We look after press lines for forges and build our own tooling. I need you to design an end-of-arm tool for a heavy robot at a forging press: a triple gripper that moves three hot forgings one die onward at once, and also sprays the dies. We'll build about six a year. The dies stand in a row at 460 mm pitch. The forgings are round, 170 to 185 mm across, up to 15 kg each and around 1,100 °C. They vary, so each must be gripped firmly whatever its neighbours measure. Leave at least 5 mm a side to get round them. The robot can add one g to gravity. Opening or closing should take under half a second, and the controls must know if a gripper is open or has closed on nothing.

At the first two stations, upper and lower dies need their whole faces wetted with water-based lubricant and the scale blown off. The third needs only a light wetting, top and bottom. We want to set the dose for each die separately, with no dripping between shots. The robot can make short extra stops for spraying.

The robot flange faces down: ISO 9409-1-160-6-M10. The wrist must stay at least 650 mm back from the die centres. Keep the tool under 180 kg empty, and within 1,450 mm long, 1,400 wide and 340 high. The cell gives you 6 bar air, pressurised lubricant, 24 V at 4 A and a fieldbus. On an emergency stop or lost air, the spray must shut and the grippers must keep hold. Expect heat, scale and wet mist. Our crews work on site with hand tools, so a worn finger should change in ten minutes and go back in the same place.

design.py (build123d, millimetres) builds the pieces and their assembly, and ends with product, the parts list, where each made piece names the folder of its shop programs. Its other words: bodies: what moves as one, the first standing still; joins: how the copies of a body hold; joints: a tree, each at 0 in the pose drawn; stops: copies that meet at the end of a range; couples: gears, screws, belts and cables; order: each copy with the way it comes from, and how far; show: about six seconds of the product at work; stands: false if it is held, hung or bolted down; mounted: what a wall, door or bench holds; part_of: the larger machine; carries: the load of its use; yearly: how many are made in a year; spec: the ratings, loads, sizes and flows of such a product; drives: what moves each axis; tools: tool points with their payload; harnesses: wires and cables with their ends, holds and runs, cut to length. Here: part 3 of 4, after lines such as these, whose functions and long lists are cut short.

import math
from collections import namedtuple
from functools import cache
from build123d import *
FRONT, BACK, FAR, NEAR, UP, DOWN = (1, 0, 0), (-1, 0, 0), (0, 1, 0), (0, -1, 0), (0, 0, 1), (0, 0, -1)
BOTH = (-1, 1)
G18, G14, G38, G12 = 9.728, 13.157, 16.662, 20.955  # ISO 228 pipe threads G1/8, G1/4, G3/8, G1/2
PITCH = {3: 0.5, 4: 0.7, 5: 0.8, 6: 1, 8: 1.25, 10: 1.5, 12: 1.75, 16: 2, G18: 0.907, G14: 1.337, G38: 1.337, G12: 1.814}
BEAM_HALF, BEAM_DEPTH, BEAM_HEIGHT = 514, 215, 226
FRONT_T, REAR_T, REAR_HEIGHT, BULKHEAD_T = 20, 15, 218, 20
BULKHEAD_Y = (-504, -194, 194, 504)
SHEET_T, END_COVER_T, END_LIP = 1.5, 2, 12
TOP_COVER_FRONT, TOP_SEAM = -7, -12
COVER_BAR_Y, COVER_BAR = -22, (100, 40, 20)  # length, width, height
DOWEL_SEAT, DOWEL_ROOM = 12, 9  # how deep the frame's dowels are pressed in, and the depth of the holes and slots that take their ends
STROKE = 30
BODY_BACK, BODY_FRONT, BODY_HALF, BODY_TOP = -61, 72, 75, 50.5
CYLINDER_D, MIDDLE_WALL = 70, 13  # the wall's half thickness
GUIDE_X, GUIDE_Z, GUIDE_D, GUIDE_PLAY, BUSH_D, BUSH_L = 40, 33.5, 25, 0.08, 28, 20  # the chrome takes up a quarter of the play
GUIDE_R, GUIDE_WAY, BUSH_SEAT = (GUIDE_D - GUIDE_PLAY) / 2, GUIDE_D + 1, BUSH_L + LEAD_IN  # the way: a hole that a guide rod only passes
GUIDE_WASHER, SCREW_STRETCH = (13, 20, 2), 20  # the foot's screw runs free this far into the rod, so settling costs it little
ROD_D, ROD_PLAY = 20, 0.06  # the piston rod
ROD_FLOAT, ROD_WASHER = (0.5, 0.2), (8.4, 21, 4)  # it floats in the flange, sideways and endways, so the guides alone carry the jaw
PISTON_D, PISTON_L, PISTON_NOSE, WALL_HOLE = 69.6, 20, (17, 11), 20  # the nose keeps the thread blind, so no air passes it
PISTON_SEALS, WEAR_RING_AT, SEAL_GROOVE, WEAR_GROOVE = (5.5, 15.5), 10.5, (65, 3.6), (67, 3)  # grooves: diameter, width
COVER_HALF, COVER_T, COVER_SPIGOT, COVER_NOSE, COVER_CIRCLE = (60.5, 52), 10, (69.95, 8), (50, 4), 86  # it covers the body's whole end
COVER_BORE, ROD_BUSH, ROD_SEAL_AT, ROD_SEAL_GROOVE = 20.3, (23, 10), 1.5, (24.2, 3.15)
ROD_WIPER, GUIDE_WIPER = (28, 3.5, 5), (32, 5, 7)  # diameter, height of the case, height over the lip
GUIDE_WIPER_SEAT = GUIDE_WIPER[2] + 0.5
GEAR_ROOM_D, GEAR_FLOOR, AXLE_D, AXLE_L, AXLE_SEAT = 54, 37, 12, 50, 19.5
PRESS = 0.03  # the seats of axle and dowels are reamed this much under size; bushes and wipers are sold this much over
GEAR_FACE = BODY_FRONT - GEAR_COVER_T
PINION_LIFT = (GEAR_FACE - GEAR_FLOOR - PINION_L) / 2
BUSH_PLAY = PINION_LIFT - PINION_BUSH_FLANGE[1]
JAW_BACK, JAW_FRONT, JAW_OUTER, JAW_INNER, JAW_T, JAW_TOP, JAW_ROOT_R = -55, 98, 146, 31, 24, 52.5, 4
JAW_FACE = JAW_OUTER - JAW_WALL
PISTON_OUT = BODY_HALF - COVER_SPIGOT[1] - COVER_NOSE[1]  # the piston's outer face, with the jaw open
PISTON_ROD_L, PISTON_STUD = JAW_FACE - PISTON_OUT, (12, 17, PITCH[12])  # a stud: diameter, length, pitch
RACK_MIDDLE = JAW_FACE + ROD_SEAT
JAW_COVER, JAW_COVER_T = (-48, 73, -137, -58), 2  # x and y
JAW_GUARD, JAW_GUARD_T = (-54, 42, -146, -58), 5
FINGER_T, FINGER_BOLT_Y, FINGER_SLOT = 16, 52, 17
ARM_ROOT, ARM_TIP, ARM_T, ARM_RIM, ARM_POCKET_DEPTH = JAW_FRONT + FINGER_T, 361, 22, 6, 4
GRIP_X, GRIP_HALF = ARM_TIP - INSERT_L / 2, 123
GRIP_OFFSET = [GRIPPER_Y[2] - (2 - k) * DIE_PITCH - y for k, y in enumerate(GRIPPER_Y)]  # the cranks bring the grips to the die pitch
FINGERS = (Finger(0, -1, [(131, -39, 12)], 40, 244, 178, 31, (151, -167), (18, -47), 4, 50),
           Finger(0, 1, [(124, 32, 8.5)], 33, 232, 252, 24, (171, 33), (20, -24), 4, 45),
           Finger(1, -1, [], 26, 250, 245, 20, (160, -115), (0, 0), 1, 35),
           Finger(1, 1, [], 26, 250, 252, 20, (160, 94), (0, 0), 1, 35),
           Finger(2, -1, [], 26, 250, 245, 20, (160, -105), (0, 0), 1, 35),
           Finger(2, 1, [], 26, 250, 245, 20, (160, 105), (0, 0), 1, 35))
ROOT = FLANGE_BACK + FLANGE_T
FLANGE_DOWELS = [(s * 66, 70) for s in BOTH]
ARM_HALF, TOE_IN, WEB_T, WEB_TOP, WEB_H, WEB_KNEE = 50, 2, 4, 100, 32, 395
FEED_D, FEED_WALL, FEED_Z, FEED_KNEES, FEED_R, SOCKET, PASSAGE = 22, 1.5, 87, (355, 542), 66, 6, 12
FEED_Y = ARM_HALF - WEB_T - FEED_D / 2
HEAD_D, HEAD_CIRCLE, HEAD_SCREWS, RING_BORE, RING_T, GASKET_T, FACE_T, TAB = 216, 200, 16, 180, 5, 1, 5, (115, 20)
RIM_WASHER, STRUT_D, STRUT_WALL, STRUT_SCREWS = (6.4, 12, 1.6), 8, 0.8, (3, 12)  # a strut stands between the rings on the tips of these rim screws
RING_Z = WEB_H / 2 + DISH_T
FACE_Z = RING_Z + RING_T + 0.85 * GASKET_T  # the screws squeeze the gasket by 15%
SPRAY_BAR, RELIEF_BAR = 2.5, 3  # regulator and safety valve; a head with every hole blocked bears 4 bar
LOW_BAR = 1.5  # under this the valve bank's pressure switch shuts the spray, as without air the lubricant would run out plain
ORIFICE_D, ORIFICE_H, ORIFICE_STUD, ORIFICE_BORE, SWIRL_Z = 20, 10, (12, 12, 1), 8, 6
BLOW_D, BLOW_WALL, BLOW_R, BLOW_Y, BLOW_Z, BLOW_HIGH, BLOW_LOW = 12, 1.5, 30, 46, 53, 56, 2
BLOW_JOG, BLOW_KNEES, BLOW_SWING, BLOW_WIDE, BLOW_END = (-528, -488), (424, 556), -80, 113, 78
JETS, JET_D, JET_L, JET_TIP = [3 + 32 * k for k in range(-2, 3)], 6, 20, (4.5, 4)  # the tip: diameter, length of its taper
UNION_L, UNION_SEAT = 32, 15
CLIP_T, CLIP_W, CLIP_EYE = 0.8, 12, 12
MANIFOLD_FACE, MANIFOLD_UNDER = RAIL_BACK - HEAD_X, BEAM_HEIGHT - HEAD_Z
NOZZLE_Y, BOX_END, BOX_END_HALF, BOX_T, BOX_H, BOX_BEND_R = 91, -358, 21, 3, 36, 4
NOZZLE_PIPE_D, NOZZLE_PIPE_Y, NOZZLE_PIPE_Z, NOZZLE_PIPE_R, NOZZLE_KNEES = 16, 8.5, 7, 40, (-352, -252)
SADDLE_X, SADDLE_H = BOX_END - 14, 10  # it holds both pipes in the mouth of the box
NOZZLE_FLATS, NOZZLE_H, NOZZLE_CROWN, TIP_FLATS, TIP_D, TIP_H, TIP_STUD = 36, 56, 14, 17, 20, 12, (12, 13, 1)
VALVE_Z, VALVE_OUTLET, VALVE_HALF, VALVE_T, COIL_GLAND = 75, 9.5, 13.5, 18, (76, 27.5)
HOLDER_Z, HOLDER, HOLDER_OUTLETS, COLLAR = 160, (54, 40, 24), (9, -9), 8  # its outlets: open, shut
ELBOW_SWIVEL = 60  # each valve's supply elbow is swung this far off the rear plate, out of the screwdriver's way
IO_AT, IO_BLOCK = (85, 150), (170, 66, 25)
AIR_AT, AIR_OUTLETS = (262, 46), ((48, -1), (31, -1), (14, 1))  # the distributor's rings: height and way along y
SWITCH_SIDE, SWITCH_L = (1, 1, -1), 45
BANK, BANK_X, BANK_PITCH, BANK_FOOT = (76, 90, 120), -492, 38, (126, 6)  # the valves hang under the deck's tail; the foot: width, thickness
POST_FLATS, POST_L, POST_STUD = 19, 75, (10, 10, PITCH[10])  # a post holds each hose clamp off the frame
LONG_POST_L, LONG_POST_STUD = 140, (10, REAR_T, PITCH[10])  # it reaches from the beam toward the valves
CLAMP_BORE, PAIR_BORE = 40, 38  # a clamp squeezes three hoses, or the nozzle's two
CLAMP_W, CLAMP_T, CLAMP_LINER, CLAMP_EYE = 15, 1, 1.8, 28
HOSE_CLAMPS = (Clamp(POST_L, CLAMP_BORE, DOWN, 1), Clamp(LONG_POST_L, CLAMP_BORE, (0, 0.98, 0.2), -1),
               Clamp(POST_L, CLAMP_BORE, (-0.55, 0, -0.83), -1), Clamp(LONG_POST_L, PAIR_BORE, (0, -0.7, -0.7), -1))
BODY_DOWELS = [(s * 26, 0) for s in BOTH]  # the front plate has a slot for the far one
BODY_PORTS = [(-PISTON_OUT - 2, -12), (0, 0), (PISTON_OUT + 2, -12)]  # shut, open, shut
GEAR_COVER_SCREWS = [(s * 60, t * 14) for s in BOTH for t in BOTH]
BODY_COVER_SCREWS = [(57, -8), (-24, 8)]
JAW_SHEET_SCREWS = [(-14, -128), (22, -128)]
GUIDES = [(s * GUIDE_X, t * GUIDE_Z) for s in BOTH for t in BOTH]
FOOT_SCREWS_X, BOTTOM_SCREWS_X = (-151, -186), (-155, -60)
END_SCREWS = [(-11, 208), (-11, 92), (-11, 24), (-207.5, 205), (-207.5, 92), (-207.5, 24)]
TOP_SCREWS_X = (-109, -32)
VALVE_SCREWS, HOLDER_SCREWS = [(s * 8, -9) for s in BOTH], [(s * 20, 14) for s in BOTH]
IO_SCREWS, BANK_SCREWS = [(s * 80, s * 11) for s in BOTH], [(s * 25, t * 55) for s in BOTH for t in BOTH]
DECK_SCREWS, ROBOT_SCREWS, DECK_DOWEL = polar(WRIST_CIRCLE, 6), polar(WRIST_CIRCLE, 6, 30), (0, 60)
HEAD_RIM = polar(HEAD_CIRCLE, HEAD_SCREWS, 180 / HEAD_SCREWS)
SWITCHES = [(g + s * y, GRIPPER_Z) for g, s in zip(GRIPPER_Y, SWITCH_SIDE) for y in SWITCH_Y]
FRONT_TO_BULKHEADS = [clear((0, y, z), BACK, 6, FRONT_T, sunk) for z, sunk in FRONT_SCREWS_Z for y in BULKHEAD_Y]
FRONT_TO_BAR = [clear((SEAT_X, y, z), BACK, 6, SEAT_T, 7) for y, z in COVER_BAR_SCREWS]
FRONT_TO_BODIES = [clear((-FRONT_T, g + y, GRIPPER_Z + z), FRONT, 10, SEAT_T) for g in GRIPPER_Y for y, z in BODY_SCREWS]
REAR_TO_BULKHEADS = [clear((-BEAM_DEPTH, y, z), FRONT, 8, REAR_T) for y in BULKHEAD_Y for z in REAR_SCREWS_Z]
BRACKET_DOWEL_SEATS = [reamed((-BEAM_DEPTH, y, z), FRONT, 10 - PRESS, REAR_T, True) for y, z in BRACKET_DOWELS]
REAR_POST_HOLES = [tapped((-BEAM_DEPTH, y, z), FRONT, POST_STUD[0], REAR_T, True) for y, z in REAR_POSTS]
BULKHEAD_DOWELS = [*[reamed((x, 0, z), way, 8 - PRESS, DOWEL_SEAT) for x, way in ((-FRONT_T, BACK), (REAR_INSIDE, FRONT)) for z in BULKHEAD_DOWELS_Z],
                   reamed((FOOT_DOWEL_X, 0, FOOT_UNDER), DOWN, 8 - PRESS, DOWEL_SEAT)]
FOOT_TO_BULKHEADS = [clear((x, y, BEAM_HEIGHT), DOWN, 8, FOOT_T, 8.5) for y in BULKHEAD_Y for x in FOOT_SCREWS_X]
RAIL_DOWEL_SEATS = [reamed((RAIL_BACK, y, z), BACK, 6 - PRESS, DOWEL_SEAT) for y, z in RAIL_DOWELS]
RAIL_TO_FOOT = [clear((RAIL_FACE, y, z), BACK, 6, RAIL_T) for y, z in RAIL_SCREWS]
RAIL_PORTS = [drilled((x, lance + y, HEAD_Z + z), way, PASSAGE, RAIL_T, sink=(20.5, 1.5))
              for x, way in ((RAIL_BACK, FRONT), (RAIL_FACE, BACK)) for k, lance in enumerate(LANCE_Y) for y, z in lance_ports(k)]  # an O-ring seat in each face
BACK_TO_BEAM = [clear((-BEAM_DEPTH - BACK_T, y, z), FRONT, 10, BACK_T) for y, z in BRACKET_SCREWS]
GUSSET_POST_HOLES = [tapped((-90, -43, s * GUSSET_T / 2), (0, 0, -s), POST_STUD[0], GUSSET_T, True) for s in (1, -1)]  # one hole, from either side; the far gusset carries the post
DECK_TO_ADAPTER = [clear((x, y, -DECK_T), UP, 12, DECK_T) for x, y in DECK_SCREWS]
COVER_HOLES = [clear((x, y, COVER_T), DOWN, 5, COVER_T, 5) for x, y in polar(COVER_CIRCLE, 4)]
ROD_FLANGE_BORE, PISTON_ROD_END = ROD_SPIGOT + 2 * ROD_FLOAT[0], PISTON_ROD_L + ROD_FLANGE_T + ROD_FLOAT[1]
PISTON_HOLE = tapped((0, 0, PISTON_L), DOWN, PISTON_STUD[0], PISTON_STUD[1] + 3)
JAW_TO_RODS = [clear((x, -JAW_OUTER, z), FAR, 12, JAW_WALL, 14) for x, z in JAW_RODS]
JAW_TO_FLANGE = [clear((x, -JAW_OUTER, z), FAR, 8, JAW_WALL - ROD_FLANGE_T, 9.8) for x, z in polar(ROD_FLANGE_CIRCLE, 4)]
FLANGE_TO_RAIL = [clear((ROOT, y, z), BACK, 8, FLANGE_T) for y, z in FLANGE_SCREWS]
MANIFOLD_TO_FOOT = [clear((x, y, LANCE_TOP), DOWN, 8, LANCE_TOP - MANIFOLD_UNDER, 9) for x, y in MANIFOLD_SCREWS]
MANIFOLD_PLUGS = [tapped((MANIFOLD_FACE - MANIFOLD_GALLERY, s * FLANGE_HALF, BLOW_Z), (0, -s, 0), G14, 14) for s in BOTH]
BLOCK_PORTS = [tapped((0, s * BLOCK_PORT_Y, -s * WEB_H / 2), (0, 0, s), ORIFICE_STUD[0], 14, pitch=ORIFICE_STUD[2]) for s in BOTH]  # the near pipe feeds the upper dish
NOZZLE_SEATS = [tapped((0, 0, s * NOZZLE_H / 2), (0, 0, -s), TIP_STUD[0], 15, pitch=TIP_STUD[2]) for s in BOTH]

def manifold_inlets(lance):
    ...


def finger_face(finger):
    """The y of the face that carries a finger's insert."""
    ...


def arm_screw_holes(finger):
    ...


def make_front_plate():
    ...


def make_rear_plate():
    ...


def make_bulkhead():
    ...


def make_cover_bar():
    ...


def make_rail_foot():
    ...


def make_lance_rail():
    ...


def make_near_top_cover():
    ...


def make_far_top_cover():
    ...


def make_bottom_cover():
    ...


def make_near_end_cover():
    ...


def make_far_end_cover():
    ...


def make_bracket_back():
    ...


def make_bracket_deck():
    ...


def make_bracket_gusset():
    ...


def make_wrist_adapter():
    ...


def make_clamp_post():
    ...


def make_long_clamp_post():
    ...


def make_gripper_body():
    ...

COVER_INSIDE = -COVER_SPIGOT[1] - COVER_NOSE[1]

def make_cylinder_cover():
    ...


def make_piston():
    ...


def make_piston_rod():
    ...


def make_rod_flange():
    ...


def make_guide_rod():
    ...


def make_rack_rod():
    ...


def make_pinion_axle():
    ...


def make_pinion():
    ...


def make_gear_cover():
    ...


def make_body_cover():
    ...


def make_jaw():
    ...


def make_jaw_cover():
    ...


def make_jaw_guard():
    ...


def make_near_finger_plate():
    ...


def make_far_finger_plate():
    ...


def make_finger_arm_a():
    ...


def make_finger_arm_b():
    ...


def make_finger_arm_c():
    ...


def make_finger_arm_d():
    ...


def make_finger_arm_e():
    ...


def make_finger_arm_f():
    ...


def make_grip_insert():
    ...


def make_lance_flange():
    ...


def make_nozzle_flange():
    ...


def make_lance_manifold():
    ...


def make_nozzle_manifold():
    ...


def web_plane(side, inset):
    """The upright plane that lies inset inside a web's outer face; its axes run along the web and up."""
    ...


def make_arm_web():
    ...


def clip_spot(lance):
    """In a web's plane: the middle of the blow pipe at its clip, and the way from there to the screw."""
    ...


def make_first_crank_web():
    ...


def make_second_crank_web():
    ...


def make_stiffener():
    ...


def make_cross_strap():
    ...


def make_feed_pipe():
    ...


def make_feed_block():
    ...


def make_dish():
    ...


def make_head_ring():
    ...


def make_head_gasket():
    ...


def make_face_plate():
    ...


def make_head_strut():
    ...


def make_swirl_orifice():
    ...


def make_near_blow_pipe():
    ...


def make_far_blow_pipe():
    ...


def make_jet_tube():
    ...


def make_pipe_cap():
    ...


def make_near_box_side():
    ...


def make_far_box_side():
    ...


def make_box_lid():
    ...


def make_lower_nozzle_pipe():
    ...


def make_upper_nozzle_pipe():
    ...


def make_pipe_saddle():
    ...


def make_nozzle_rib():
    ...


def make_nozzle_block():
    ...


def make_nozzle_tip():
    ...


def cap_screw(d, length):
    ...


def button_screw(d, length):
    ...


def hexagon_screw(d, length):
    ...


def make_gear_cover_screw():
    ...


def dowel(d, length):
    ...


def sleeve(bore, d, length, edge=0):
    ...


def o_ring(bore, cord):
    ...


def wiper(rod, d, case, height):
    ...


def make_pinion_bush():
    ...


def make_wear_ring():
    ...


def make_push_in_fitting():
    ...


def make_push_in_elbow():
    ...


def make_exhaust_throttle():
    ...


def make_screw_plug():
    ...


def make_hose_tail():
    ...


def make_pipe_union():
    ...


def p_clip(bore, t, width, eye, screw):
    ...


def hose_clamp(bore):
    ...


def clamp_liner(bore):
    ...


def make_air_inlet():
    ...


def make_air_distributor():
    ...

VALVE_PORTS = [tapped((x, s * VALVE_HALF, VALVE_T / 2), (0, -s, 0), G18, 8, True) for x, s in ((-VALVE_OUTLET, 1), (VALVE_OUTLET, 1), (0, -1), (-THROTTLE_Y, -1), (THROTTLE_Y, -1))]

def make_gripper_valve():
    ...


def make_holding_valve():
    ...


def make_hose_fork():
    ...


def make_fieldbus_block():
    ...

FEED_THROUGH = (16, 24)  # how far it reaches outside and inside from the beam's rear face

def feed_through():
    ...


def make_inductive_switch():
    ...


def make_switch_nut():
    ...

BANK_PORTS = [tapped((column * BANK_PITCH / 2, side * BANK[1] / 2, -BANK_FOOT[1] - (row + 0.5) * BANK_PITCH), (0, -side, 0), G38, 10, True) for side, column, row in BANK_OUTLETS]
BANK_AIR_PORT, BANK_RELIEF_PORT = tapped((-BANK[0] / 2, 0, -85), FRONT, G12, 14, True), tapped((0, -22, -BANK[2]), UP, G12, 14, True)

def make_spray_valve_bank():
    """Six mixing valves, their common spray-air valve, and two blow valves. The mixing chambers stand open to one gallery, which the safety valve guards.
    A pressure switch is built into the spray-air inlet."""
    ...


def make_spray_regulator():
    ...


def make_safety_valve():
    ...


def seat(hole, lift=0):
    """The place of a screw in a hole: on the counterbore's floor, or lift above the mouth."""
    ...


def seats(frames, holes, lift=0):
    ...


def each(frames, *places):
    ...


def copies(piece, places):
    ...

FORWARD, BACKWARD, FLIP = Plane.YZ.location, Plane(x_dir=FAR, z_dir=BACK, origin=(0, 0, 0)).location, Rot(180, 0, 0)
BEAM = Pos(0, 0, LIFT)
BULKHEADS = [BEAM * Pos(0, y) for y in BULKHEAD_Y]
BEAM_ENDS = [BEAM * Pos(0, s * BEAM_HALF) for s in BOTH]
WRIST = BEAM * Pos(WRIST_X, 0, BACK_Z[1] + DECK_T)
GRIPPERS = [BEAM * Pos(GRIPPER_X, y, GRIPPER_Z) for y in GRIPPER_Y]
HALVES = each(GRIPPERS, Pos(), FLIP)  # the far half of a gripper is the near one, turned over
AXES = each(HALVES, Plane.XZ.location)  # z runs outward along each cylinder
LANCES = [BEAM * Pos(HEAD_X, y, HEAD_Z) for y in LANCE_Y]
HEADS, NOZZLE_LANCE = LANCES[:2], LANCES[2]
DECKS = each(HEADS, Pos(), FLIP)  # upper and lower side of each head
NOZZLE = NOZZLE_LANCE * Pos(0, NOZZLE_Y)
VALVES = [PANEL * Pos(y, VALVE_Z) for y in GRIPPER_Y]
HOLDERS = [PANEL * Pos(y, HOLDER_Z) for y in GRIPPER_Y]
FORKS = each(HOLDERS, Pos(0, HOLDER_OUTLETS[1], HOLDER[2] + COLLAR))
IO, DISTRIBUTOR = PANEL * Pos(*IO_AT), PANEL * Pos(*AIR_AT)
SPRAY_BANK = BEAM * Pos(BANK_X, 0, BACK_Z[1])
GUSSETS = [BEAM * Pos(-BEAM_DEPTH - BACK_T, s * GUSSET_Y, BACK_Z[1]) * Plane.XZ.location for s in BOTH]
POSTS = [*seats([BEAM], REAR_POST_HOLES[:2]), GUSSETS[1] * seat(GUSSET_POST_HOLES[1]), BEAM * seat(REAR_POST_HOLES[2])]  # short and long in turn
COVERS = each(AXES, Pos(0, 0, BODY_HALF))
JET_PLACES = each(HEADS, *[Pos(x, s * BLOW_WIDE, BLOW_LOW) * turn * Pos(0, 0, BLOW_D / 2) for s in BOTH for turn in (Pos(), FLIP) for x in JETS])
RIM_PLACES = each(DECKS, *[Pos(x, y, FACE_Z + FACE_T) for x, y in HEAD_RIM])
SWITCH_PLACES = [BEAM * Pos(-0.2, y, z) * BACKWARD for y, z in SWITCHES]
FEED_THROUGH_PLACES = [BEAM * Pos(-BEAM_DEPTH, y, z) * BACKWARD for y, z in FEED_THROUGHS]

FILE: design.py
PORT_FITTINGS = each(GRIPPERS, *[Pos(BODY_BACK, y, z) * BACKWARD for y, z in BODY_PORTS])
VALVE_FITTINGS = seats(VALVES, VALVE_PORTS[:2])
VALVE_ELBOWS = each(VALVES, Plane(VALVE_PORTS[2].at, FRONT, NEAR).location * Rot(0, 0, ELBOW_SWIVEL))
LANCE_TAILS = [LANCES[k] * Pos(hole.at) * BACKWARD for k in range(3) for hole in manifold_inlets(k)]
BANK_TAILS = seats([SPRAY_BANK], BANK_PORTS)
ARMS = [GRIPPERS[finger.gripper] * Pos(0, 0, -JAW_TOP) for finger in FINGERS]
INSERTS = [arm * Pos(GRIP_X, finger_face(finger)) * Rot(0, 0, 90 + 90 * finger.side) for arm, finger in zip(ARMS, FINGERS)]
INSERT_SCREW_PLACES = [arm * seat(hole) for arm, finger in zip(ARMS, FINGERS) for hole in arm_screw_holes(finger)]
FINGER_BOLTS = each(HALVES, Pos(ARM_ROOT, -FINGER_BOLT_Y) * FORWARD)


def on_jaws(z):
    return each(GRIPPERS, Pos(0, 0, z), Pos(0, 0, z) * FLIP)


def jaw_screws(z, turn):
    return each(GRIPPERS, *[Pos(x, -s * y, z) * turn for s in BOTH for x, y in JAW_SHEET_SCREWS])


def on_webs(heads, inset):
    return each(heads, *[web_plane(s, inset).location for s in BOTH])


def clip_place(lance, side):
    web, (middle, way) = web_plane(side, 0), clip_spot(lance)
    return HEADS[lance] * Plane(web.from_local_coords(middle), web.x_dir * way.X + web.y_dir * way.Y, web.z_dir * -side).location


def clamp_place(post, clamp):
    top = Plane(post).offset(clamp.post_l)
    return Plane(top.origin, top.z_dir.cross(Vector(clamp.along)) * clamp.side, top.z_dir).location * Pos(-CLAMP_EYE)


CLIP_PLACES = [clip_place(k, s) for k in range(2) for s in BOTH]
CLAMP_PLACES = [clamp_place(post, clamp) for post, clamp in zip(POSTS, HOSE_CLAMPS)]

if __name__ == "__main__":
    assembly = Compound(children=[
        WRIST * make_wrist_adapter(),  # Wrist adapter-1
        WRIST * make_bracket_deck(),  # Bracket deck-1
        BEAM * make_bracket_back(),  # Bracket back-1
        *copies(make_bracket_gusset(), GUSSETS),  # Bracket gusset
        WRIST * Pos(*DECK_DOWEL, -12) * dowel(10, 24),  # Adapter dowel-1
        *copies(cap_screw(12, 35), seats([WRIST], DECK_TO_ADAPTER)),  # Adapter screw
        *copies(cap_screw(10, 30), seats([BEAM], BACK_TO_BEAM, 2)),  # Bracket screw
        *copies(sleeve(10.5, 20, 2), seats([BEAM], BACK_TO_BEAM)),  # Bracket washer
        *copies(dowel(10, 24), seats([BEAM], BRACKET_DOWEL_SEATS, -DOWEL_SEAT)),  # Bracket dowel
        BEAM * make_front_plate(),  # Front plate-1
        BEAM * make_rear_plate(),  # Rear plate-1
        *copies(make_bulkhead(), BULKHEADS),  # Bulkhead
        *copies(dowel(8, 20), seats(BULKHEADS, BULKHEAD_DOWELS, -DOWEL_SEAT)),  # Frame dowel
        *copies(cap_screw(6, 30), seats([BEAM], FRONT_TO_BULKHEADS[:4])),  # Lower front screw
        *copies(cap_screw(6, 25), seats([BEAM], FRONT_TO_BULKHEADS[4:])),  # Upper front screw
        *copies(cap_screw(8, 30), seats([BEAM], REAR_TO_BULKHEADS)),  # Rear screw
        BEAM * make_cover_bar(),  # Cover bar-1
        *copies(cap_screw(6, 20), seats([BEAM], FRONT_TO_BAR)),  # Cover bar screw
        BEAM * make_rail_foot(),  # Rail foot-1
        *copies(cap_screw(8, 20), seats([BEAM], FOOT_TO_BULKHEADS)),  # Foot screw
        BEAM * make_lance_rail(),  # Lance rail-1
        *copies(cap_screw(6, 25), seats([BEAM], RAIL_TO_FOOT)),  # Rail screw
        *copies(dowel(6, 24), seats([BEAM], RAIL_DOWEL_SEATS, -DOWEL_SEAT)),  # Rail dowel
        *copies(dowel(8, 20), each(LANCES, *[Pos(MANIFOLD_FACE + 2, y, z) * FORWARD for y, z in FLANGE_DOWELS])),  # Lance dowel
        *copies(o_ring(16, 2), seats([BEAM], RAIL_PORTS, 0.75)),  # Port seal
        BEAM * Pos(0, 0, BEAM_HEIGHT - SHEET_T) * make_near_top_cover(),  # Near top cover-1
        BEAM * Pos(0, 0, BEAM_HEIGHT - SHEET_T) * make_far_top_cover(),  # Far top cover-1
        *copies(cap_screw(5, 10), [BEAM * Pos(x, y, BEAM_HEIGHT) for y in (COVER_BAR_Y, BULKHEAD_Y[2]) for x in TOP_SCREWS_X]),  # Top screw
        BEAM * Pos(0, 0, -SHEET_T) * make_bottom_cover(),  # Bottom cover-1
        *copies(cap_screw(5, 10), each(BULKHEADS, *[Pos(x, 0, -SHEET_T) * FLIP for x in BOTTOM_SCREWS_X])),  # Bottom screw
        BEAM_ENDS[0] * make_near_end_cover(),  # Near end cover-1
        BEAM_ENDS[1] * make_far_end_cover(),  # Far end cover-1
        *copies(cap_screw(5, 12), [end * Pos(x, s * END_COVER_T, z) * Rot(-90 * s, 0, 0) for end, s in zip(BEAM_ENDS, BOTH) for x, z in END_SCREWS]),  # End screw

        *copies(make_gripper_body(), GRIPPERS),  # Gripper body
        *copies(dowel(8, 20), each(GRIPPERS, *[Pos(BODY_BACK - 10, y, z) * FORWARD for y, z in BODY_DOWELS])),  # Body dowel
        *copies(cap_screw(10, 30), seats([BEAM], FRONT_TO_BODIES)),  # Body screw
        *copies(sleeve(GUIDE_D, BUSH_D + PRESS, BUSH_L, 0.4), each(COVERS, *[Pos(x, y, -BUSH_SEAT) for x, y in GUIDES])),  # Guide bush
        *copies(make_piston(), each(AXES, Pos(0, 0, PISTON_OUT - PISTON_L))),  # Piston
        *copies(o_ring(64, 3), each(AXES, *[Pos(0, 0, PISTON_OUT - PISTON_L + z) for z in PISTON_SEALS])),  # Piston seal
        *copies(make_wear_ring(), each(AXES, Pos(0, 0, PISTON_OUT - PISTON_L + WEAR_RING_AT - WEAR_GROOVE[1] / 2))),  # Wear ring
        *copies(make_piston_rod(), each(AXES, Pos(0, 0, PISTON_OUT))),  # Piston rod
        *copies(make_cylinder_cover(), COVERS),  # Cylinder cover
        *copies(o_ring(64, 3), each(COVERS, Pos(0, 0, -COVER_SPIGOT[1] / 2))),  # Cover seal
        *copies(sleeve(ROD_D, ROD_BUSH[0] + PRESS, ROD_BUSH[1], 0.4), each(COVERS, Pos(0, 0, COVER_INSIDE))),  # Rod bush
        *copies(o_ring(19.5, 2.5), each(COVERS, Pos(0, 0, ROD_SEAL_AT))),  # Rod seal
        *copies(wiper(ROD_D, *ROD_WIPER), each(COVERS, Pos(0, 0, COVER_T - ROD_WIPER[2]))),  # Rod wiper
        *copies(wiper(GUIDE_D, *GUIDE_WIPER), each(COVERS, *[Pos(x, y, COVER_T - GUIDE_WIPER_SEAT) for x, y in GUIDES])),  # Guide wiper
        *copies(cap_screw(5, 16), seats(COVERS, COVER_HOLES)),  # Cylinder screw
        *copies(make_rod_flange(), each(AXES, Pos(0, 0, JAW_FACE))),  # Rod flange
        *copies(sleeve(*ROD_WASHER), each(AXES, Pos(0, 0, PISTON_OUT + PISTON_ROD_END))),  # Piston rod washer
        *copies(cap_screw(8, 20), each(AXES, Pos(0, 0, PISTON_OUT + PISTON_ROD_END + ROD_WASHER[2]))),  # Piston rod screw
        *copies(make_rack_rod(), each(HALVES, Pos(GUIDE_X, -RACK_MIDDLE, -GUIDE_Z) * Plane((0, 0, 0), BACK, FAR).location)),  # Rack rod
        *copies(make_guide_rod(), each(HALVES, Pos(-GUIDE_X, -RACK_MIDDLE, GUIDE_Z) * Plane((0, 0, 0), BACK, FAR).location)),  # Guide rod
        *copies(make_pinion_axle(), each(GRIPPERS, Pos(GEAR_FLOOR - AXLE_SEAT) * FORWARD)),  # Pinion axle
        *copies(make_pinion(), each(GRIPPERS, Pos(GEAR_FLOOR + PINION_LIFT) * FORWARD * Rot(0, 0, 90))),  # Pinion
        *copies(make_pinion_bush(), each(GRIPPERS, Pos(GEAR_FLOOR + BUSH_PLAY) * FORWARD, Pos(GEAR_FACE - BUSH_PLAY) * BACKWARD)),  # Pinion bush
        *copies(make_gear_cover(), each(GRIPPERS, Pos(GEAR_FACE) * FORWARD)),  # Gear cover
        *copies(make_gear_cover_screw(), each(GRIPPERS, *[Pos(BODY_FRONT, y, z) * FORWARD for y, z in GEAR_COVER_SCREWS])),  # Gear cover screw
        *copies(make_body_cover(), each(GRIPPERS, Pos(0, 0, BODY_TOP))),  # Body cover
        *copies(button_screw(4, 8), each(GRIPPERS, *[Pos(x, y, BODY_TOP + SHEET_T) for x, y in BODY_COVER_SCREWS])),  # Body cover screw
        *copies(make_jaw(), HALVES),  # Jaw
        *copies(sleeve(*GUIDE_WASHER), seats(HALVES, JAW_TO_RODS)),  # Guide rod washer
        *copies(cap_screw(12, 50), seats(HALVES, JAW_TO_RODS, GUIDE_WASHER[2])),  # Guide rod screw
        *copies(cap_screw(8, 20), seats(HALVES, JAW_TO_FLANGE)),  # Rod flange screw
        *copies(make_jaw_cover(), on_jaws(JAW_TOP + JAW_COVER_T / 2)),  # Jaw cover
        *copies(cap_screw(5, 10), jaw_screws(JAW_TOP + JAW_COVER_T, Pos())),  # Jaw cover screw
        *copies(make_jaw_guard(), on_jaws(-JAW_TOP - JAW_GUARD_T / 2)),  # Jaw guard
        *copies(cap_screw(5, 12), jaw_screws(-JAW_TOP - JAW_GUARD_T, FLIP)),  # Jaw guard screw
        *copies(make_near_finger_plate(), GRIPPERS),  # Near finger plate
        *copies(make_far_finger_plate(), GRIPPERS),  # Far finger plate
        ARMS[0] * make_finger_arm_a(),  # Finger arm A-1
        ARMS[1] * make_finger_arm_b(),  # Finger arm B-1
        ARMS[2] * make_finger_arm_c(),  # Finger arm C-1
        ARMS[3] * make_finger_arm_d(),  # Finger arm D-1
        ARMS[4] * make_finger_arm_e(),  # Finger arm E-1
        ARMS[5] * make_finger_arm_f(),  # Finger arm F-1
        *copies(sleeve(17, 36, 4, 0.5), FINGER_BOLTS),  # Finger washer
        *copies(hexagon_screw(16, 40), each(FINGER_BOLTS, Pos(0, 0, 4))),  # Finger bolt
        *copies(make_grip_insert(), INSERTS),  # Grip insert
        *copies(button_screw(8, FINGERS[0].screw), INSERT_SCREW_PLACES[:2]),  # Long insert screw
        *copies(button_screw(8, FINGERS[1].screw), INSERT_SCREW_PLACES[2:4]),  # Middle insert screw
        *copies(button_screw(8, FINGERS[2].screw), INSERT_SCREW_PLACES[4:]),  # Short insert screw

        *copies(make_lance_manifold(), HEADS),  # Lance manifold
        NOZZLE_LANCE * make_nozzle_manifold(),  # Nozzle manifold-1
        *copies(make_screw_plug(), seats(HEADS, MANIFOLD_PLUGS)),  # Screw plug
        *copies(cap_screw(8, 70), seats(LANCES, MANIFOLD_TO_FOOT)),  # Manifold screw
        *copies(make_hose_tail(), LANCE_TAILS + BANK_TAILS),  # Hose tail
        *copies(make_lance_flange(), HEADS),  # Lance flange
        *copies(cap_screw(8, 40), seats(LANCES, FLANGE_TO_RAIL, 1.6)),  # Lance screw
        *copies(sleeve(8.4, 16, 1.6), seats(LANCES, FLANGE_TO_RAIL)),  # Lance washer
        *copies(make_arm_web(), on_webs(HEADS, WEB_T / 2)),  # Arm web
        *copies(make_first_crank_web(), on_webs(HEADS[:1], WEB_T / 2)),  # First crank web
        *copies(make_second_crank_web(), on_webs(HEADS[1:], WEB_T / 2)),  # Second crank web
        *copies(make_stiffener(), each(HEADS, Pos(ROOT, 0, WEB_TOP))),  # Stiffener
        *copies(make_cross_strap(), each(HEADS, Pos(ROOT, 0, WEB_TOP))),  # Cross strap
        *copies(make_feed_pipe(), on_webs(HEADS, ARM_HALF - FEED_Y)),  # Feed pipe
        *copies(make_feed_block(), HEADS),  # Feed block
        *copies(make_dish(), each(DECKS, Pos(0, 0, WEB_H / 2))),  # Dish
        *copies(make_head_ring(), each(DECKS, Pos(0, 0, RING_Z))),  # Head ring
        *copies(make_swirl_orifice(), seats(HEADS, BLOCK_PORTS)),  # Swirl orifice
        *copies(make_head_gasket(), each(DECKS, Pos(0, 0, RING_Z + RING_T))),  # Head gasket
        *copies(make_face_plate(), each(DECKS, Pos(0, 0, FACE_Z))),  # Face plate
        *copies(make_head_strut(), each(HEADS, *[Pos(*HEAD_RIM[k], -RING_Z) for k in STRUT_SCREWS])),  # Head strut
        *copies(sleeve(*RIM_WASHER), RIM_PLACES),  # Rim washer
        *copies(hexagon_screw(6, 16), each(RIM_PLACES, Pos(0, 0, RIM_WASHER[2]))),  # Rim screw
        *copies(make_pipe_union(), each(HEADS, *[Pos(ROOT, s * BLOW_Y, BLOW_Z) * FORWARD for s in BOTH])),  # Pipe union
        *copies(make_near_blow_pipe(), HEADS),  # Near blow pipe
        *copies(make_far_blow_pipe(), HEADS),  # Far blow pipe
        *copies(make_jet_tube(), JET_PLACES),  # Jet tube
        *copies(make_pipe_cap(), each(HEADS, *[Pos(BLOW_END, s * BLOW_WIDE, BLOW_LOW) * FORWARD for s in BOTH])),  # Pipe cap
        *copies(p_clip(BLOW_D, CLIP_T, CLIP_W, CLIP_EYE, 4), CLIP_PLACES),  # Pipe clip
        *copies(cap_screw(4, 6), each(CLIP_PLACES, Pos(CLIP_EYE, 0, 2 * CLIP_T))),  # Clip screw
        NOZZLE_LANCE * make_nozzle_flange(),  # Nozzle flange-1
        NOZZLE_LANCE * Pos(0, 0, WEB_TOP) * make_near_box_side(),  # Near box side-1
        NOZZLE_LANCE * Pos(0, 0, WEB_TOP) * make_far_box_side(),  # Far box side-1
        NOZZLE_LANCE * Pos(0, 0, WEB_TOP) * make_box_lid(),  # Box lid-1
        NOZZLE_LANCE * make_lower_nozzle_pipe(),  # Lower nozzle pipe-1
        NOZZLE_LANCE * make_upper_nozzle_pipe(),  # Upper nozzle pipe-1
        NOZZLE * Pos(0, NOZZLE_PIPE_Y + NOZZLE_PIPE_D / 2 + BOX_T) * Plane.XZ.location * make_nozzle_rib(),  # Nozzle rib-1
        NOZZLE * Pos(SADDLE_X) * FORWARD * make_pipe_saddle(),  # Pipe saddle-1
        NOZZLE * Rot(0, 0, -90) * make_nozzle_block(),  # Nozzle block-1
        *copies(make_nozzle_tip(), seats([NOZZLE], NOZZLE_SEATS)),  # Nozzle tip

        *copies(make_gripper_valve(), VALVES),  # Gripper valve
        *copies(cap_screw(3, 25), each(VALVES, *[Pos(u, v, VALVE_T) for u, v in VALVE_SCREWS])),  # Valve screw
        *copies(make_push_in_fitting(), PORT_FITTINGS + VALVE_FITTINGS),  # Push-in fitting
        *copies(make_push_in_elbow(), VALVE_ELBOWS),  # Push-in elbow
        *copies(make_exhaust_throttle(), seats(VALVES, VALVE_PORTS[3:])),  # Exhaust throttle
        *copies(make_holding_valve(), HOLDERS),  # Holding valve
        *copies(make_hose_fork(), FORKS),  # Hose fork
        IO * make_fieldbus_block(),  # Fieldbus block-1
        *copies(cap_screw(4, 30), each(HOLDERS, *[Pos(u, v, HOLDER[2]) for u, v in HOLDER_SCREWS]) + [IO * Pos(u, v, IO_BLOCK[2] - 3) for u, v in IO_SCREWS]),  # Unit screw
        DISTRIBUTOR * make_air_distributor(),  # Air distributor-1
        BEAM * Pos(-BEAM_DEPTH, *AIR_AT) * BACKWARD * make_air_inlet(),  # Air inlet-1
        FEED_THROUGH_PLACES[0] * feed_through(),  # Power socket-1
        FEED_THROUGH_PLACES[1] * feed_through(),  # Bus socket-1
        FEED_THROUGH_PLACES[2] * feed_through(),  # Spray socket-1
        *copies(make_inductive_switch(), SWITCH_PLACES),  # Inductive switch
        *copies(make_switch_nut(), [BEAM * Pos(-FRONT_T, y, z) * BACKWARD for y, z in SWITCHES]),  # Switch nut
        *copies(make_clamp_post(), POSTS[::2]),  # Clamp post
        *copies(make_long_clamp_post(), POSTS[1::2]),  # Long clamp post
        *copies(hose_clamp(CLAMP_BORE), CLAMP_PLACES[:3]),  # Hose clamp
        *copies(clamp_liner(CLAMP_BORE), CLAMP_PLACES[:3]),  # Clamp liner
        CLAMP_PLACES[3] * hose_clamp(PAIR_BORE),  # Small hose clamp-1
        CLAMP_PLACES[3] * clamp_liner(PAIR_BORE),  # Small clamp liner-1
        *copies(cap_screw(6, 14), each(CLAMP_PLACES, Pos(CLAMP_EYE, 0, 2 * CLAMP_T))),  # Clamp screw
        SPRAY_BANK * make_spray_valve_bank(),  # Spray valve bank-1
        *copies(cap_screw(6, 14), [SPRAY_BANK * Pos(x, y, -BANK_FOOT[1]) * FLIP for x, y in BANK_SCREWS]),  # Bank screw
        SPRAY_BANK * Plane(BANK_AIR_PORT.at, DOWN, BACK).location * make_spray_regulator(),  # Spray regulator-1
        SPRAY_BANK * seat(BANK_RELIEF_PORT) * make_safety_valve(),  # Safety valve-1
    ])


# ---------------------------------------------------------------- the product
ALUMINIUM, STAINLESS, S355 = "aluminium 6061-T6", "stainless steel 304", "structural steel S355"
YELLOW_ZINC, NATURAL, HARD_GREY, BLASTED = "#b0a560 zinc steel", "anodised aluminium", "#70756f anodised aluminium", "stainless steel"
MADE = [(S355, YELLOW_ZINC, ["Bracket deck", "Bracket back", "Bracket gusset", "Near finger plate", "Far finger plate", *[f"Finger arm {c}" for c in "ABCDEF"]]),
        ("mild steel S235", YELLOW_ZINC, ["Near end cover", "Far end cover", "Jaw guard"]),
        ("mild steel S235", "blackened steel", ["Gear cover"]),
        ("steel C45", YELLOW_ZINC, ["Wrist adapter"]),
        ("steel C45", "zinc steel", ["Rod flange"]),
        ("stainless steel 420", "chrome", ["Piston rod"]),
        ("alloy steel 42CrMo4", "chrome", ["Guide rod", "Rack rod"]),
        ("alloy steel 42CrMo4", "steel", ["Pinion"]),
        ("bearing steel 100Cr6", "bright steel", ["Pinion axle"]),
        ("stainless steel 420", "#5d574c steel", ["Grip insert"]),
        ("free-cutting steel 11SMnPb30", "zinc steel", ["Clamp post", "Long clamp post"]),
        (ALUMINIUM, NATURAL, ["Front plate", "Rear plate", "Bulkhead", "Cover bar", "Rail foot", "Lance rail", "Piston", "Lance manifold", "Nozzle manifold"]),
        (ALUMINIUM, HARD_GREY, ["Gripper body", "Cylinder cover"]),
        ("aluminium 7075-T6", HARD_GREY, ["Jaw"]),
        ("silicone", "grey rubber", ["Head gasket"]),
        (STAINLESS, "polished stainless steel", ["Near top cover", "Far top cover", "Bottom cover", "Body cover", "Jaw cover"]),
        (STAINLESS, BLASTED, ["Lance flange", "Arm web", "First crank web", "Second crank web", "Stiffener", "Cross strap", "Feed pipe", "Feed block", "Dish", "Head ring",
                              "Head strut", "Swirl orifice", "Face plate", "Near blow pipe", "Far blow pipe", "Jet tube", "Pipe cap", "Nozzle flange", "Near box side", "Far box side",
                              "Box lid", "Lower nozzle pipe", "Upper nozzle pipe", "Pipe saddle", "Nozzle rib", "Nozzle block", "Nozzle tip"])]
STANDARD = {"ISO4762 M3x25": ["Valve screw"], "ISO4762 M4x30": ["Unit screw"], "ISO4762 M4x6": ["Clip screw"],
            "ISO4762 M5x10": ["Top screw", "Bottom screw", "Jaw cover screw"], "ISO4762 M5x12": ["End screw", "Jaw guard screw"], "ISO4762 M5x16": ["Cylinder screw"],
            "ISO4762 M6x14": ["Bank screw", "Clamp screw"], "ISO4762 M6x20": ["Cover bar screw"], "ISO4762 M6x25": ["Upper front screw", "Rail screw"],
            "ISO4762 M6x30": ["Lower front screw"], "ISO4762 M8x20": ["Foot screw", "Piston rod screw", "Rod flange screw"], "ISO4762 M8x30": ["Rear screw"], "ISO4762 M8x40": ["Lance screw"],
            "ISO4762 M8x70": ["Manifold screw"], "ISO4762 M10x30": ["Bracket screw", "Body screw"], "ISO4762 M12x35": ["Adapter screw"], "ISO4762 M12x50": ["Guide rod screw"],
            "ISO7380 M4x8": ["Body cover screw"], "ISO7380 M8x35": ["Short insert screw"], "ISO7380 M8x45": ["Middle insert screw"], "ISO7380 M8x50": ["Long insert screw"],
            "ISO10642 M5x12": ["Gear cover screw"], "ISO4017 M6x16": ["Rim screw"], "ISO4017 M16x40": ["Finger bolt"], "ISO4035 M8x1": ["Switch nut"], "ISO7089 M8": ["Lance washer"],
            "ISO7089 M6": ["Rim washer"], "ISO7089 M10": ["Bracket washer"],
            "ISO2338 6x24": ["Rail dowel"], "ISO2338 8x20": ["Lance dowel", "Body dowel", "Frame dowel"], "ISO2338 10x24": ["Adapter dowel", "Bracket dowel"]}


def male(d, length, pitch=None):
    return [{"male": True, "d": d, "pitch": pitch or PITCH[d], "from": [0, 0, 0], "to": [0, 0, -length]}]


def female(holes):
    return [{"male": False, "d": h.d, "pitch": h.pitch, "from": h.at, "to": tuple(Vector(h.at) + Vector(h.way) * h.depth)} for h in holes]


def unit(name, material, finish, grams, threads=()):
    return {"bought": name, "material": material, "finish": finish, "grams": grams, **({"threads": threads} if threads else {})}


HOSE_CLAMP, SMALL_CLAMP = (f"rubber-lined hose clamp DIN 3016, {bore} mm, band {CLAMP_W} wide, M6" for bore in (CLAMP_BORE, PAIR_BORE))

PIECES = {name: {"folder": name.lower().replace(" ", "_"), "material": material, "finish": finish} for material, finish, names in MADE for name in names}
PIECES |= {name: {"bought": size, "finish": "steel" if "dowel" in name else "stainless steel" if name.startswith("Rim") else "zinc steel"} for size, names in STANDARD.items() for name in names}
PIECES |= {
    "Port seal": unit("ORING 16x2", "rubber FKM", "black rubber", 0.3),
    "Rod seal": unit("ORING 19.5x2.5", "rubber FKM", "black rubber", 0.6),
    "Piston seal": unit("ORING 64x3", "rubber FKM", "black rubber", 2.8),
    "Cover seal": unit("ORING 64x3", "rubber FKM", "black rubber", 2.8),
    "Wear ring": unit("split piston guide band 70 x 67 x 2.9", "PTFE", "brown plastic", 2) | {"flexible": True},
    "Guide bush": unit("wrapped composite bush 25 x 28 x 20", "mild steel strip with sintered bronze and PTFE lining", "tin-plated steel", 18.7),
    "Rod bush": unit("wrapped composite bush 20 x 23 x 10", "mild steel strip with sintered bronze and PTFE lining", "tin-plated steel", 7.6),
    "Guide wiper": unit("metal-cased rod wiper 25 x 32 x 5/7", "rubber FKM", "black rubber", 5),
    "Rod wiper": unit("metal-cased rod wiper 20 x 28 x 3.5/5", "rubber FKM", "black rubber", 3),
    "Guide rod washer": unit("hardened washer ISO 7092 13 x 20 x 2", "steel", "zinc steel", 2.8),
    "Piston rod washer": unit("heavy washer DIN 7349 8.4 x 21 x 4", "steel", "zinc steel", 9),
    "Pinion bush": unit("wrapped composite flanged bush 12 x 14 x 12, flange 20", "mild steel strip with sintered bronze and PTFE lining", "tin-plated steel", 4.5),
    "Finger washer": unit("hardened heavy washer 17 x 36 x 4", "steel", "zinc steel", 24),
    "Screw plug": unit("screw plug DIN 908 G1/4 with seal", "steel", "zinc steel", 16, male(G14, 12)),
    "Hose tail": unit("swivelling hose tail G3/8 with crimped ferrule, hose 10 mm", "steel", "zinc steel", 75, male(G38, 8)),
    "Hose clamp": unit(HOSE_CLAMP, "steel", "zinc steel", 22),
    "Clamp liner": unit(HOSE_CLAMP, "rubber EPDM", "black rubber", 5) | {"flexible": True},
    "Small hose clamp": unit(SMALL_CLAMP, "steel", "zinc steel", 21),
    "Small clamp liner": unit(SMALL_CLAMP, "rubber EPDM", "black rubber", 5) | {"flexible": True},
    "Pipe union": unit("cutting-ring stud coupling ISO 8434-1 12L G1/4", "stainless steel 316", "stainless steel", 60, male(G14, 10)),
    "Pipe clip": unit("P-clip DIN 3016, 12 mm, plain steel band, M4", "steel", "zinc steel", 6) | {"flexible": True},
    "Push-in fitting": unit("push-in pneumatic fitting G1/8, 8 mm tube, straight, 10 bar, all metal with FKM, to 150 C", "brass", "nickel", 16.7, male(G18, 6)),
    "Push-in elbow": unit("long push-in elbow G1/8, 8 mm tube, swivelling, 10 bar", "brass", "nickel", 14, male(G18, 6)),
    "Exhaust throttle": unit("exhaust throttle G1/8 with silencer and self-locking slotted screw", "brass", "brass", 15, male(G18, 6)),  # sets the jaws' speed
    "Hose fork": unit("push-in Y connector, 8 mm stem to two 8 mm tubes, 10 bar", "PBT-GF30", "dark grey plastic", 12),
    "Air inlet": unit("quick coupling plug 7.2 mm, G1/4", "brass", "brass", 22, male(G14, 7)),
    "Air distributor": unit("push-in multiple distributor G1/4, three swivelling outlets for 8 mm tube", "brass", "nickel", 65, male(G14, 7)),
    "Gripper valve": unit("pneumatic solenoid valve 5/2, G1/8, 24 V DC 3 W, two coils", "aluminium", "dark grey paint", 180, female(VALVE_PORTS)),
    "Holding valve": unit("pressure-retaining valve, double pilot-operated check with manual exhaust, 8 mm push-in ports, 10 bar", "aluminium", "blue anodised aluminium", 130),
    "Fieldbus block": unit("fieldbus I/O block IP67, 24 V 4 A, short-circuit-proof, 12 x M8, 9 valve outputs on M12", "PBT-GF30", "dark grey plastic", 380),
    **{f"{name} socket": unit(f"M12 panel feed-through connector, {pins}, M16x1.5", "brass", "nickel", 35, male(16, FEED_THROUGH[1], 1.5))
       for name, pins in (("Power", "4 pins A-coded"), ("Bus", "4 pins D-coded"), ("Spray", "12 pins"))},
    "Inductive switch": unit("inductive proximity sensor M8x1, flush, 2 mm on all metals, PNP NO, 24 V, M8 plug, to 100 C", "stainless steel 303", "stainless steel", 12, male(8, -SWITCH_L, 1)),
    "Spray valve bank": unit("spray valve bank: 6 air-atomising mixing valves with 0.8 mm lubricant jets, 3 air valves, all closed at rest, G3/8, 24 V DC 4 W each, 10 bar, "
                             f"with built-in 4 A pressure switch on the spray-air inlet, breaking the valves' common return under {LOW_BAR} bar",
                             "aluminium", "black anodised aluminium", 2400, female([*BANK_PORTS, BANK_AIR_PORT, BANK_RELIEF_PORT])),
    "Spray regulator": unit(f"air pressure regulator G1/2, 4000 l/min, locked at {SPRAY_BAR} bar, with swivel nipple and coupling plug", "aluminium", "dark grey paint", 420, male(G12, 12)),
    "Safety valve": unit(f"safety valve G1/2 for air and water, sealed at {RELIEF_BAR} bar", "brass", "brass", 190, male(G12, 12)),
}
for name, threads in (("Piston", female([PISTON_HOLE])), ("Piston rod", male(*PISTON_STUD)), ("Feed block", female(BLOCK_PORTS)),
                      ("Swirl orifice", male(*ORIFICE_STUD)), ("Nozzle block", female(NOZZLE_SEATS)), ("Nozzle tip", male(*TIP_STUD)),
                      ("Clamp post", male(*POST_STUD)), ("Long clamp post", male(*LONG_POST_STUD)),
                      ("Rear plate", female(REAR_POST_HOLES)), ("Bracket gusset", female(GUSSET_POST_HOLES[:1]))):
    PIECES[name]["threads"] = threads


def one(name, k=0):
    return f"{name}-{k + 1}"


def some(name, count, k=0):
    """The k-th set of count copies."""
    return [one(name, k * count + i) for i in range(count)]


def put(names, way=None, travel=40):
    return {"put": [names] if isinstance(names, str) else names, **({"from": tuple(way), "travel": travel} if way else {})}


def group(name, *steps):
    return {"group": name, "steps": list(steps)}


def outward(half):
    return (NEAR, FAR)[half % 2]


def finger_pieces(half):
    """Plate, arm, insert, and the insert's two screws."""
    screws = (some("Long insert screw", 2) + some("Middle insert screw", 2) + some("Short insert screw", 8))[2 * half:2 * half + 2]
    return [one(("Near", "Far")[half % 2] + " finger plate", half // 2), one("Finger arm " + "ABCDEF"[half]), one("Grip insert", half), *screws]


def jaw_body(half):
    counts = {"Jaw": 1, "Piston": 1, "Piston seal": 2, "Wear ring": 1, "Piston rod": 1, "Rod flange": 1, "Piston rod screw": 1, "Rack rod": 1, "Guide rod": 1, "Guide rod screw": 2,
              "Piston rod washer": 1, "Guide rod washer": 2, "Rod flange screw": 4, "Jaw cover": 1, "Jaw cover screw": 2, "Jaw guard": 1, "Jaw guard screw": 2, "Finger washer": 1, "Finger bolt": 1}
    return [copy for name, count in counts.items() for copy in some(name, count, half)] + finger_pieces(half)


def cylinder_groups(half):
    out = Vector(outward(half))
    return [group(f"cover {half + 1}", put(one("Cylinder cover", half)), put(one("Rod bush", half), -out), put(one("Cover seal", half), -out), put(one("Rod seal", half), out),
                  put([one("Rod wiper", half), *some("Guide wiper", 4, half)], out)),
            group(f"piston {half + 1}", put(one("Piston", half)), put(one("Wear ring", half), out), put(some("Piston seal", 2, half)[0], -out),
                  put(some("Piston seal", 2, half)[1], out), put(one("Piston rod", half), out), put(f"@cover {half + 1}", out, 70),
                  *[put(one(name, half), out) for name in ("Rod flange", "Piston rod washer", "Piston rod screw")])]


def bulkhead_group(k):
    pins = some("Frame dowel", len(BULKHEAD_DOWELS), k)
    return group(f"bulkhead {k + 1}", put(one("Bulkhead", k)), put(pins[:2], FRONT), put(pins[2:4], BACK), put(pins[4:], UP))


def gripper_group(k):
    steps, halves = [put(one("Gripper body", k)), put(one("Pinion axle", k), FRONT, 60)], (2 * k, 2 * k + 1)
    for h in halves:
        out = outward(h)
        steps += [put(some("Guide bush", 4, h), out), put(f"@piston {h + 1}", out, 60), put(some("Cylinder screw", 4, h), out)]
    steps += [put([one("Rack rod", h), one("Guide rod", h)], outward(h), 180) for h in halves]  # a thin sleeve takes the teeth past the wiper
    steps += [put(f"@pinion {k + 1}", FRONT), put(one("Gear cover", k), FRONT), put(some("Gear cover screw", 4, k), FRONT), put(one("Body cover", k), UP), put(some("Body cover screw", 2, k), UP)]
    for h in halves:
        steps += [put(one("Jaw", h), outward(h), 120), put(some("Guide rod washer", 2, h), outward(h)), put(some("Guide rod screw", 2, h) + some("Rod flange screw", 4, h), outward(h)),
                  put(one("Jaw cover", h), UP), put(some("Jaw cover screw", 2, h), UP), put(one("Jaw guard", h), DOWN), put(some("Jaw guard screw", 2, h), DOWN)]
    return [*cylinder_groups(halves[0]), *cylinder_groups(halves[1]),
            group(f"pinion {k + 1}", put(one("Pinion", k)), put(one("Pinion bush", halves[0]), BACK), put(one("Pinion bush", halves[1]), FRONT)),
            group(f"gripper {k + 1}", *steps, put(some("Body dowel", 2, k) + some("Push-in fitting", 3, k), BACK))]


def finger_steps(half):
    plate, arm, insert, *screws = finger_pieces(half)
    return [group(f"finger {half + 1}", put(plate), put(arm, FRONT), put(insert, outward(half + 1)), put(screws, outward(half), 60)),
            put(f"@finger {half + 1}", FRONT, 20), put(one("Finger washer", half), FRONT), put(one("Finger bolt", half), FRONT, 50)]


def crank_webs(k):
    return some(("First", "Second")[k] + " crank web", 2)


def blow_pipe_copy(half):
    return one(("Near", "Far")[half % 2] + " blow pipe", half // 2)


def lance_groups(k):
    halves = (2 * k, 2 * k + 1)
    brazed = group(f"feed pipes {k + 1}", put(one("Feed block", k)), *[put(one("Feed pipe", h), -web_plane(s, 0).x_dir) for h, s in zip(halves, BOTH)])
    steps = [put(f"@feed pipes {k + 1}"), put(one("Lance flange", k), BACK)]
    for h, web in zip(halves, crank_webs(k)):
        steps += [put(one("Arm web", h), outward(h)), put(web, outward(h))]
    steps.append(put([one("Stiffener", k), one("Cross strap", k)], UP))
    steps += [put(f"@disc {h + 1}", way) for h, way in zip(halves, (UP, DOWN))]
    steps += [put(one("Head strut", h), outward(h + 1)) for h in halves]
    for h, way in zip(halves, (UP, DOWN)):
        steps += [put(one(name, h), way) for name in ("Swirl orifice", "Head gasket", "Face plate")] + [put(some(name, HEAD_SCREWS, h), way) for name in ("Rim washer", "Rim screw")]
    for h, s in zip(halves, BOTH):
        steps += [put(one("Pipe union", h), FRONT, 15), {"put": [f"@blow pipe {h + 1}"], "path": [[UNION_L - UNION_SEAT + 1, 0, 0], [0, s * 120, 0]]},
                  put(one("Clip screw", h), web_plane(s, 0).z_dir * -s, 15)]
    return [brazed, *[group(f"disc {h + 1}", put(one("Dish", h)), put(one("Head ring", h), way)) for h, way in zip(halves, (UP, DOWN))],
            *[group(f"blow pipe {h + 1}", put(blow_pipe_copy(h)), put(some("Jet tube", len(JETS), 2 * h), UP), put(some("Jet tube", len(JETS), 2 * h + 1), DOWN),
                    put(one("Pipe cap", h), FRONT), put(one("Pipe clip", h), outward(h + 1), 20)) for h in halves],
            group(f"lance {k + 1}", *steps)]


def lance_joins(k):
    flange, block = one("Lance flange", k), one("Feed block", k)
    welds, others = [(one("Stiffener", k), flange)], []
    for h, crank in zip((2 * k, 2 * k + 1), crank_webs(k)):
        web, pipe, dish, blow = one("Arm web", h), one("Feed pipe", h), one("Dish", h), blow_pipe_copy(h)
        welds += [(pipe, flange), (web, flange), (crank, web), (crank, block), (one("Stiffener", k), web), (one("Cross strap", k), web), (dish, block),
                  (one("Head ring", h), dish), (one("Pipe cap", h), blow), *[(jet, blow) for jet in some("Jet tube", 2 * len(JETS), h)]]
        others.append([pipe, block, "braze"])
        others += [[one("Pipe union", h), blow, "crimp"], [one("Pipe clip", h), blow, "clamp"]]
    return [[*pair, "weld"] for pair in welds] + others


# Pipes and blocks are first nickel-brazed in a vacuum furnace and tested for leaks
# The lances are then TIG welded, the dishes from inside their open chambers, and passivated; the bracket and the fingers are MAG welded, milled where they seat, and plated.
# Screws are locked with heat-resistant compound, pipe threads are sealed, and racks and pinions are greased
# The guide rods' screws are class 10.9, drawn to 55 kN
# Cut sheet is tumbled; where it is too long for that, the edge break is drawn, and brushed on
# Dowels are m6, and are drawn at their nominal size
BOX_SIDES, NOZZLE_PIPES = ["Near box side-1", "Far box side-1"], ["Lower nozzle pipe-1", "Upper nozzle pipe-1"]
JOINS = [*lance_joins(0), *lance_joins(1),
         *[[piece, "Nozzle flange-1", "weld"] for piece in BOX_SIDES + NOZZLE_PIPES + ["Box lid-1"]],
         *[["Box lid-1", side, "weld"] for side in BOX_SIDES], *[[pipe, "Nozzle block-1", "braze"] for pipe in NOZZLE_PIPES],
         ["Nozzle rib-1", NOZZLE_PIPES[1], "weld"], ["Nozzle rib-1", BOX_SIDES[1], "weld"], *[["Pipe saddle-1", piece, "weld"] for piece in BOX_SIDES + NOZZLE_PIPES],
         ["Bracket back-1", "Bracket deck-1", "weld"], *[[gusset, plate, "weld"] for gusset in some("Bracket gusset", 2) for plate in ("Bracket back-1", "Bracket deck-1")],
         *[[*finger_pieces(h)[:2], "weld"] for h in range(6)],
         *[[piece, one("Gripper body", k), "press"] for k in range(3) for piece in some("Guide bush", 8, k) + some("Body dowel", 2, k) + some("Pinion axle", 1, k)],
         *[[piece, one("Cylinder cover", h), "press"] for h in range(6) for piece in (one("Rod bush", h), one("Rod wiper", h), *some("Guide wiper", 4, h))],
         *[[pin, one("Bulkhead", k), "press"] for k in range(4) for pin in some("Frame dowel", len(BULKHEAD_DOWELS), k)],
         *[[pin, "Rear plate-1", "press"] for pin in some("Bracket dowel", 2)], *[[pin, "Rail foot-1", "press"] for pin in some("Rail dowel", 2)],
         *[[bush, one("Pinion", k), "press"] for k in range(3) for bush in some("Pinion bush", 2, k)],
         *[[pin, "Lance rail-1", "press"] for pin in some("Lance dowel", 6)], ["Adapter dowel-1", "Wrist adapter-1", "press"],
         *[[one("Holding valve", k), one("Hose fork", k), "crimp"] for k in range(3)]]

SOCKETS = ["Power socket-1", "Bus socket-1", "Spray socket-1"]
POST_COPIES = [one(name, k) for k in range(2) for name in ("Clamp post", "Long clamp post")]
CLAMP_COPIES = [*zip(some("Hose clamp", 3), some("Clamp liner", 3)), ("Small hose clamp-1", "Small clamp liner-1")]
POST_WAYS = (BACK, BACK, FAR, BACK)
ORDER = [
    put("Front plate-1"), *[step for k in range(4) for step in (bulkhead_group(k), put(f"@bulkhead {k + 1}", BACK))], put("Cover bar-1", BACK),
    put(some("Lower front screw", 4) + some("Upper front screw", 8) + some("Cover bar screw", 2), FRONT),
    *[step for k in range(3) for step in (*gripper_group(k), put(f"@gripper {k + 1}", FRONT), put(some("Body screw", 4, k), BACK))],
    put(some("Inductive switch", 6), BACK), put(some("Switch nut", 6), BACK),
    *[group(f"valve {k + 1}", put(one("Gripper valve", k)), *[put(one("Push-in fitting", 9 + 2 * k + i), UP) for i in range(2)], put(some("Exhaust throttle", 2, k), DOWN),
            put(one("Push-in elbow", k), DOWN)) for k in range(3)],
    group("control panel", put("Rear plate-1"), put(some("Bracket dowel", 2), BACK), put("Air distributor-1", FRONT), *[put(f"@valve {k + 1}", FRONT) for k in range(3)], put(some("Valve screw", 6), FRONT),
          put(some("Holding valve", 3), UP, 20), put("Fieldbus block-1", FRONT), put(some("Unit screw", 8), FRONT), put(some("Hose fork", 3), FRONT),
          put([*SOCKETS, "Air inlet-1"], BACK)),  # each holding valve slides down onto its two short hoses
    put("@control panel", BACK, 80), put(some("Rear screw", 12), BACK),
    put("Rail foot-1", UP), put(some("Foot screw", 8), UP),
    group("rail", put("Lance rail-1"), put(some("Port seal", 10, 1), FRONT), put(some("Port seal", 10), BACK)),
    put("@rail", UP), put(some("Rail dowel", 2), FRONT, 30), put(some("Rail screw", 6), FRONT, 30),
    *[group(f"manifold {k + 1}", put(one("Lance manifold", k)), put(one("Screw plug", 2 * k), NEAR), put(one("Screw plug", 2 * k + 1), FAR), put(some("Hose tail", 3, k), BACK))
      for k in range(2)],
    group("manifold 3", put("Nozzle manifold-1"), put(some("Hose tail", 2, 3), BACK)),
    *[put(f"@manifold {k + 1}", BACK) for k in range(3)], put(some("Manifold screw", 6), UP, 90),
    put("Bottom cover-1", DOWN), put(some("Bottom screw", 8), DOWN), put(some("Lance dowel", 6), FRONT),
    group("bracket", put("Bracket deck-1"), put("Bracket back-1", DOWN), put(some("Bracket gusset", 2), BACK),
          group("adapter", put("Wrist adapter-1"), put("Adapter dowel-1", DOWN)), put("@adapter", UP), put(some("Adapter screw", 6), DOWN)),
    put("@bracket", BACK), put(some("Bracket washer", 8), BACK), put(some("Bracket screw", 8), BACK),
    group("spray valves", put("Spray valve bank-1"), put("Spray regulator-1", BACK), put("Safety valve-1", DOWN)), put("@spray valves", DOWN), put(some("Bank screw", 4), DOWN, 20),
    put(some("Hose tail", 8, 1)[:3], NEAR), put(some("Hose tail", 8, 1)[3:], FAR),
    *[step for k, way in enumerate(POST_WAYS) for step in (put(POST_COPIES[k], way), group(f"hose clamp {k + 1}", put(list(CLAMP_COPIES[k]))))],
    *[step for h in range(6) for step in finger_steps(h)],
    *lance_groups(0), *lance_groups(1),
    group("nozzle pipes", put("Nozzle block-1"), *[{"put": [pipe], "path": [[-SOCKET, 0, 0], [0, s * 60, 0]]} for pipe, s in zip(NOZZLE_PIPES, BOTH)]),
    group("lance 3", put("@nozzle pipes"), put("Nozzle flange-1", BACK), put(BOX_SIDES[0], NEAR), put(BOX_SIDES[1], FAR),
          put("Nozzle rib-1", FAR), put("Pipe saddle-1", UP), put("Box lid-1", UP), put("Nozzle tip-1", DOWN), put("Nozzle tip-2", UP)),
    *[step for k in range(3) for step in (put(f"@lance {k + 1}", FRONT), put(some("Lance washer", 4, k), FRONT, 20), put(some("Lance screw", 4, k), FRONT, 45))],
    *[step for k, way in enumerate(POST_WAYS) for step in (put(f"@hose clamp {k + 1}", way), put(one("Clamp screw", k), way))],
    # The top covers slide in endways under the lances, and come out so for switches, valves and the grippers' screws.
    put("Near top cover-1", NEAR, BEAM_HALF), put("Far top cover-1", FAR, BEAM_HALF - TOP_SEAM), put(some("Top screw", 4), UP),
    put("Near end cover-1", NEAR), put(some("End screw", 6), NEAR), put("Far end cover-1", FAR), put(some("End screw", 6, 1), FAR),
]


def gripper_joints(k):
    at = tuple(GRIPPERS[k].position)
    return [{"name": f"grip {k + 1}", "type": "slide", "on": "frame", "moves": f"near jaw {k + 1}", "at": at, "axis": FAR, "range": [0, STROKE]},
            {"name": f"pinion {k + 1}", "type": "hinge", "on": "frame", "moves": f"pinion {k + 1}", "at": tuple((GRIPPERS[k] * Pos(GUIDE_X)).position), "axis": FRONT},
            {"name": f"counter grip {k + 1}", "type": "slide", "on": "frame", "moves": f"far jaw {k + 1}", "at": at, "axis": NEAR, "range": [0, STROKE]}]


AIR_BAR, PAYLOAD_KG = 6, 15
GRIP_FORCE = round(2 * AIR_BAR / 10 * math.pi / 4 * (CYLINDER_D ** 2 - ROD_D ** 2), -1)  # both pistons, closing: racks and pinion add the far one's force to the near one's
GRIP_CENTRES = [tuple((gripper * Pos(GRIP_X, y, ARM_T / 2 - JAW_TOP)).position) for gripper, y in zip(GRIPPERS, GRIP_OFFSET)]
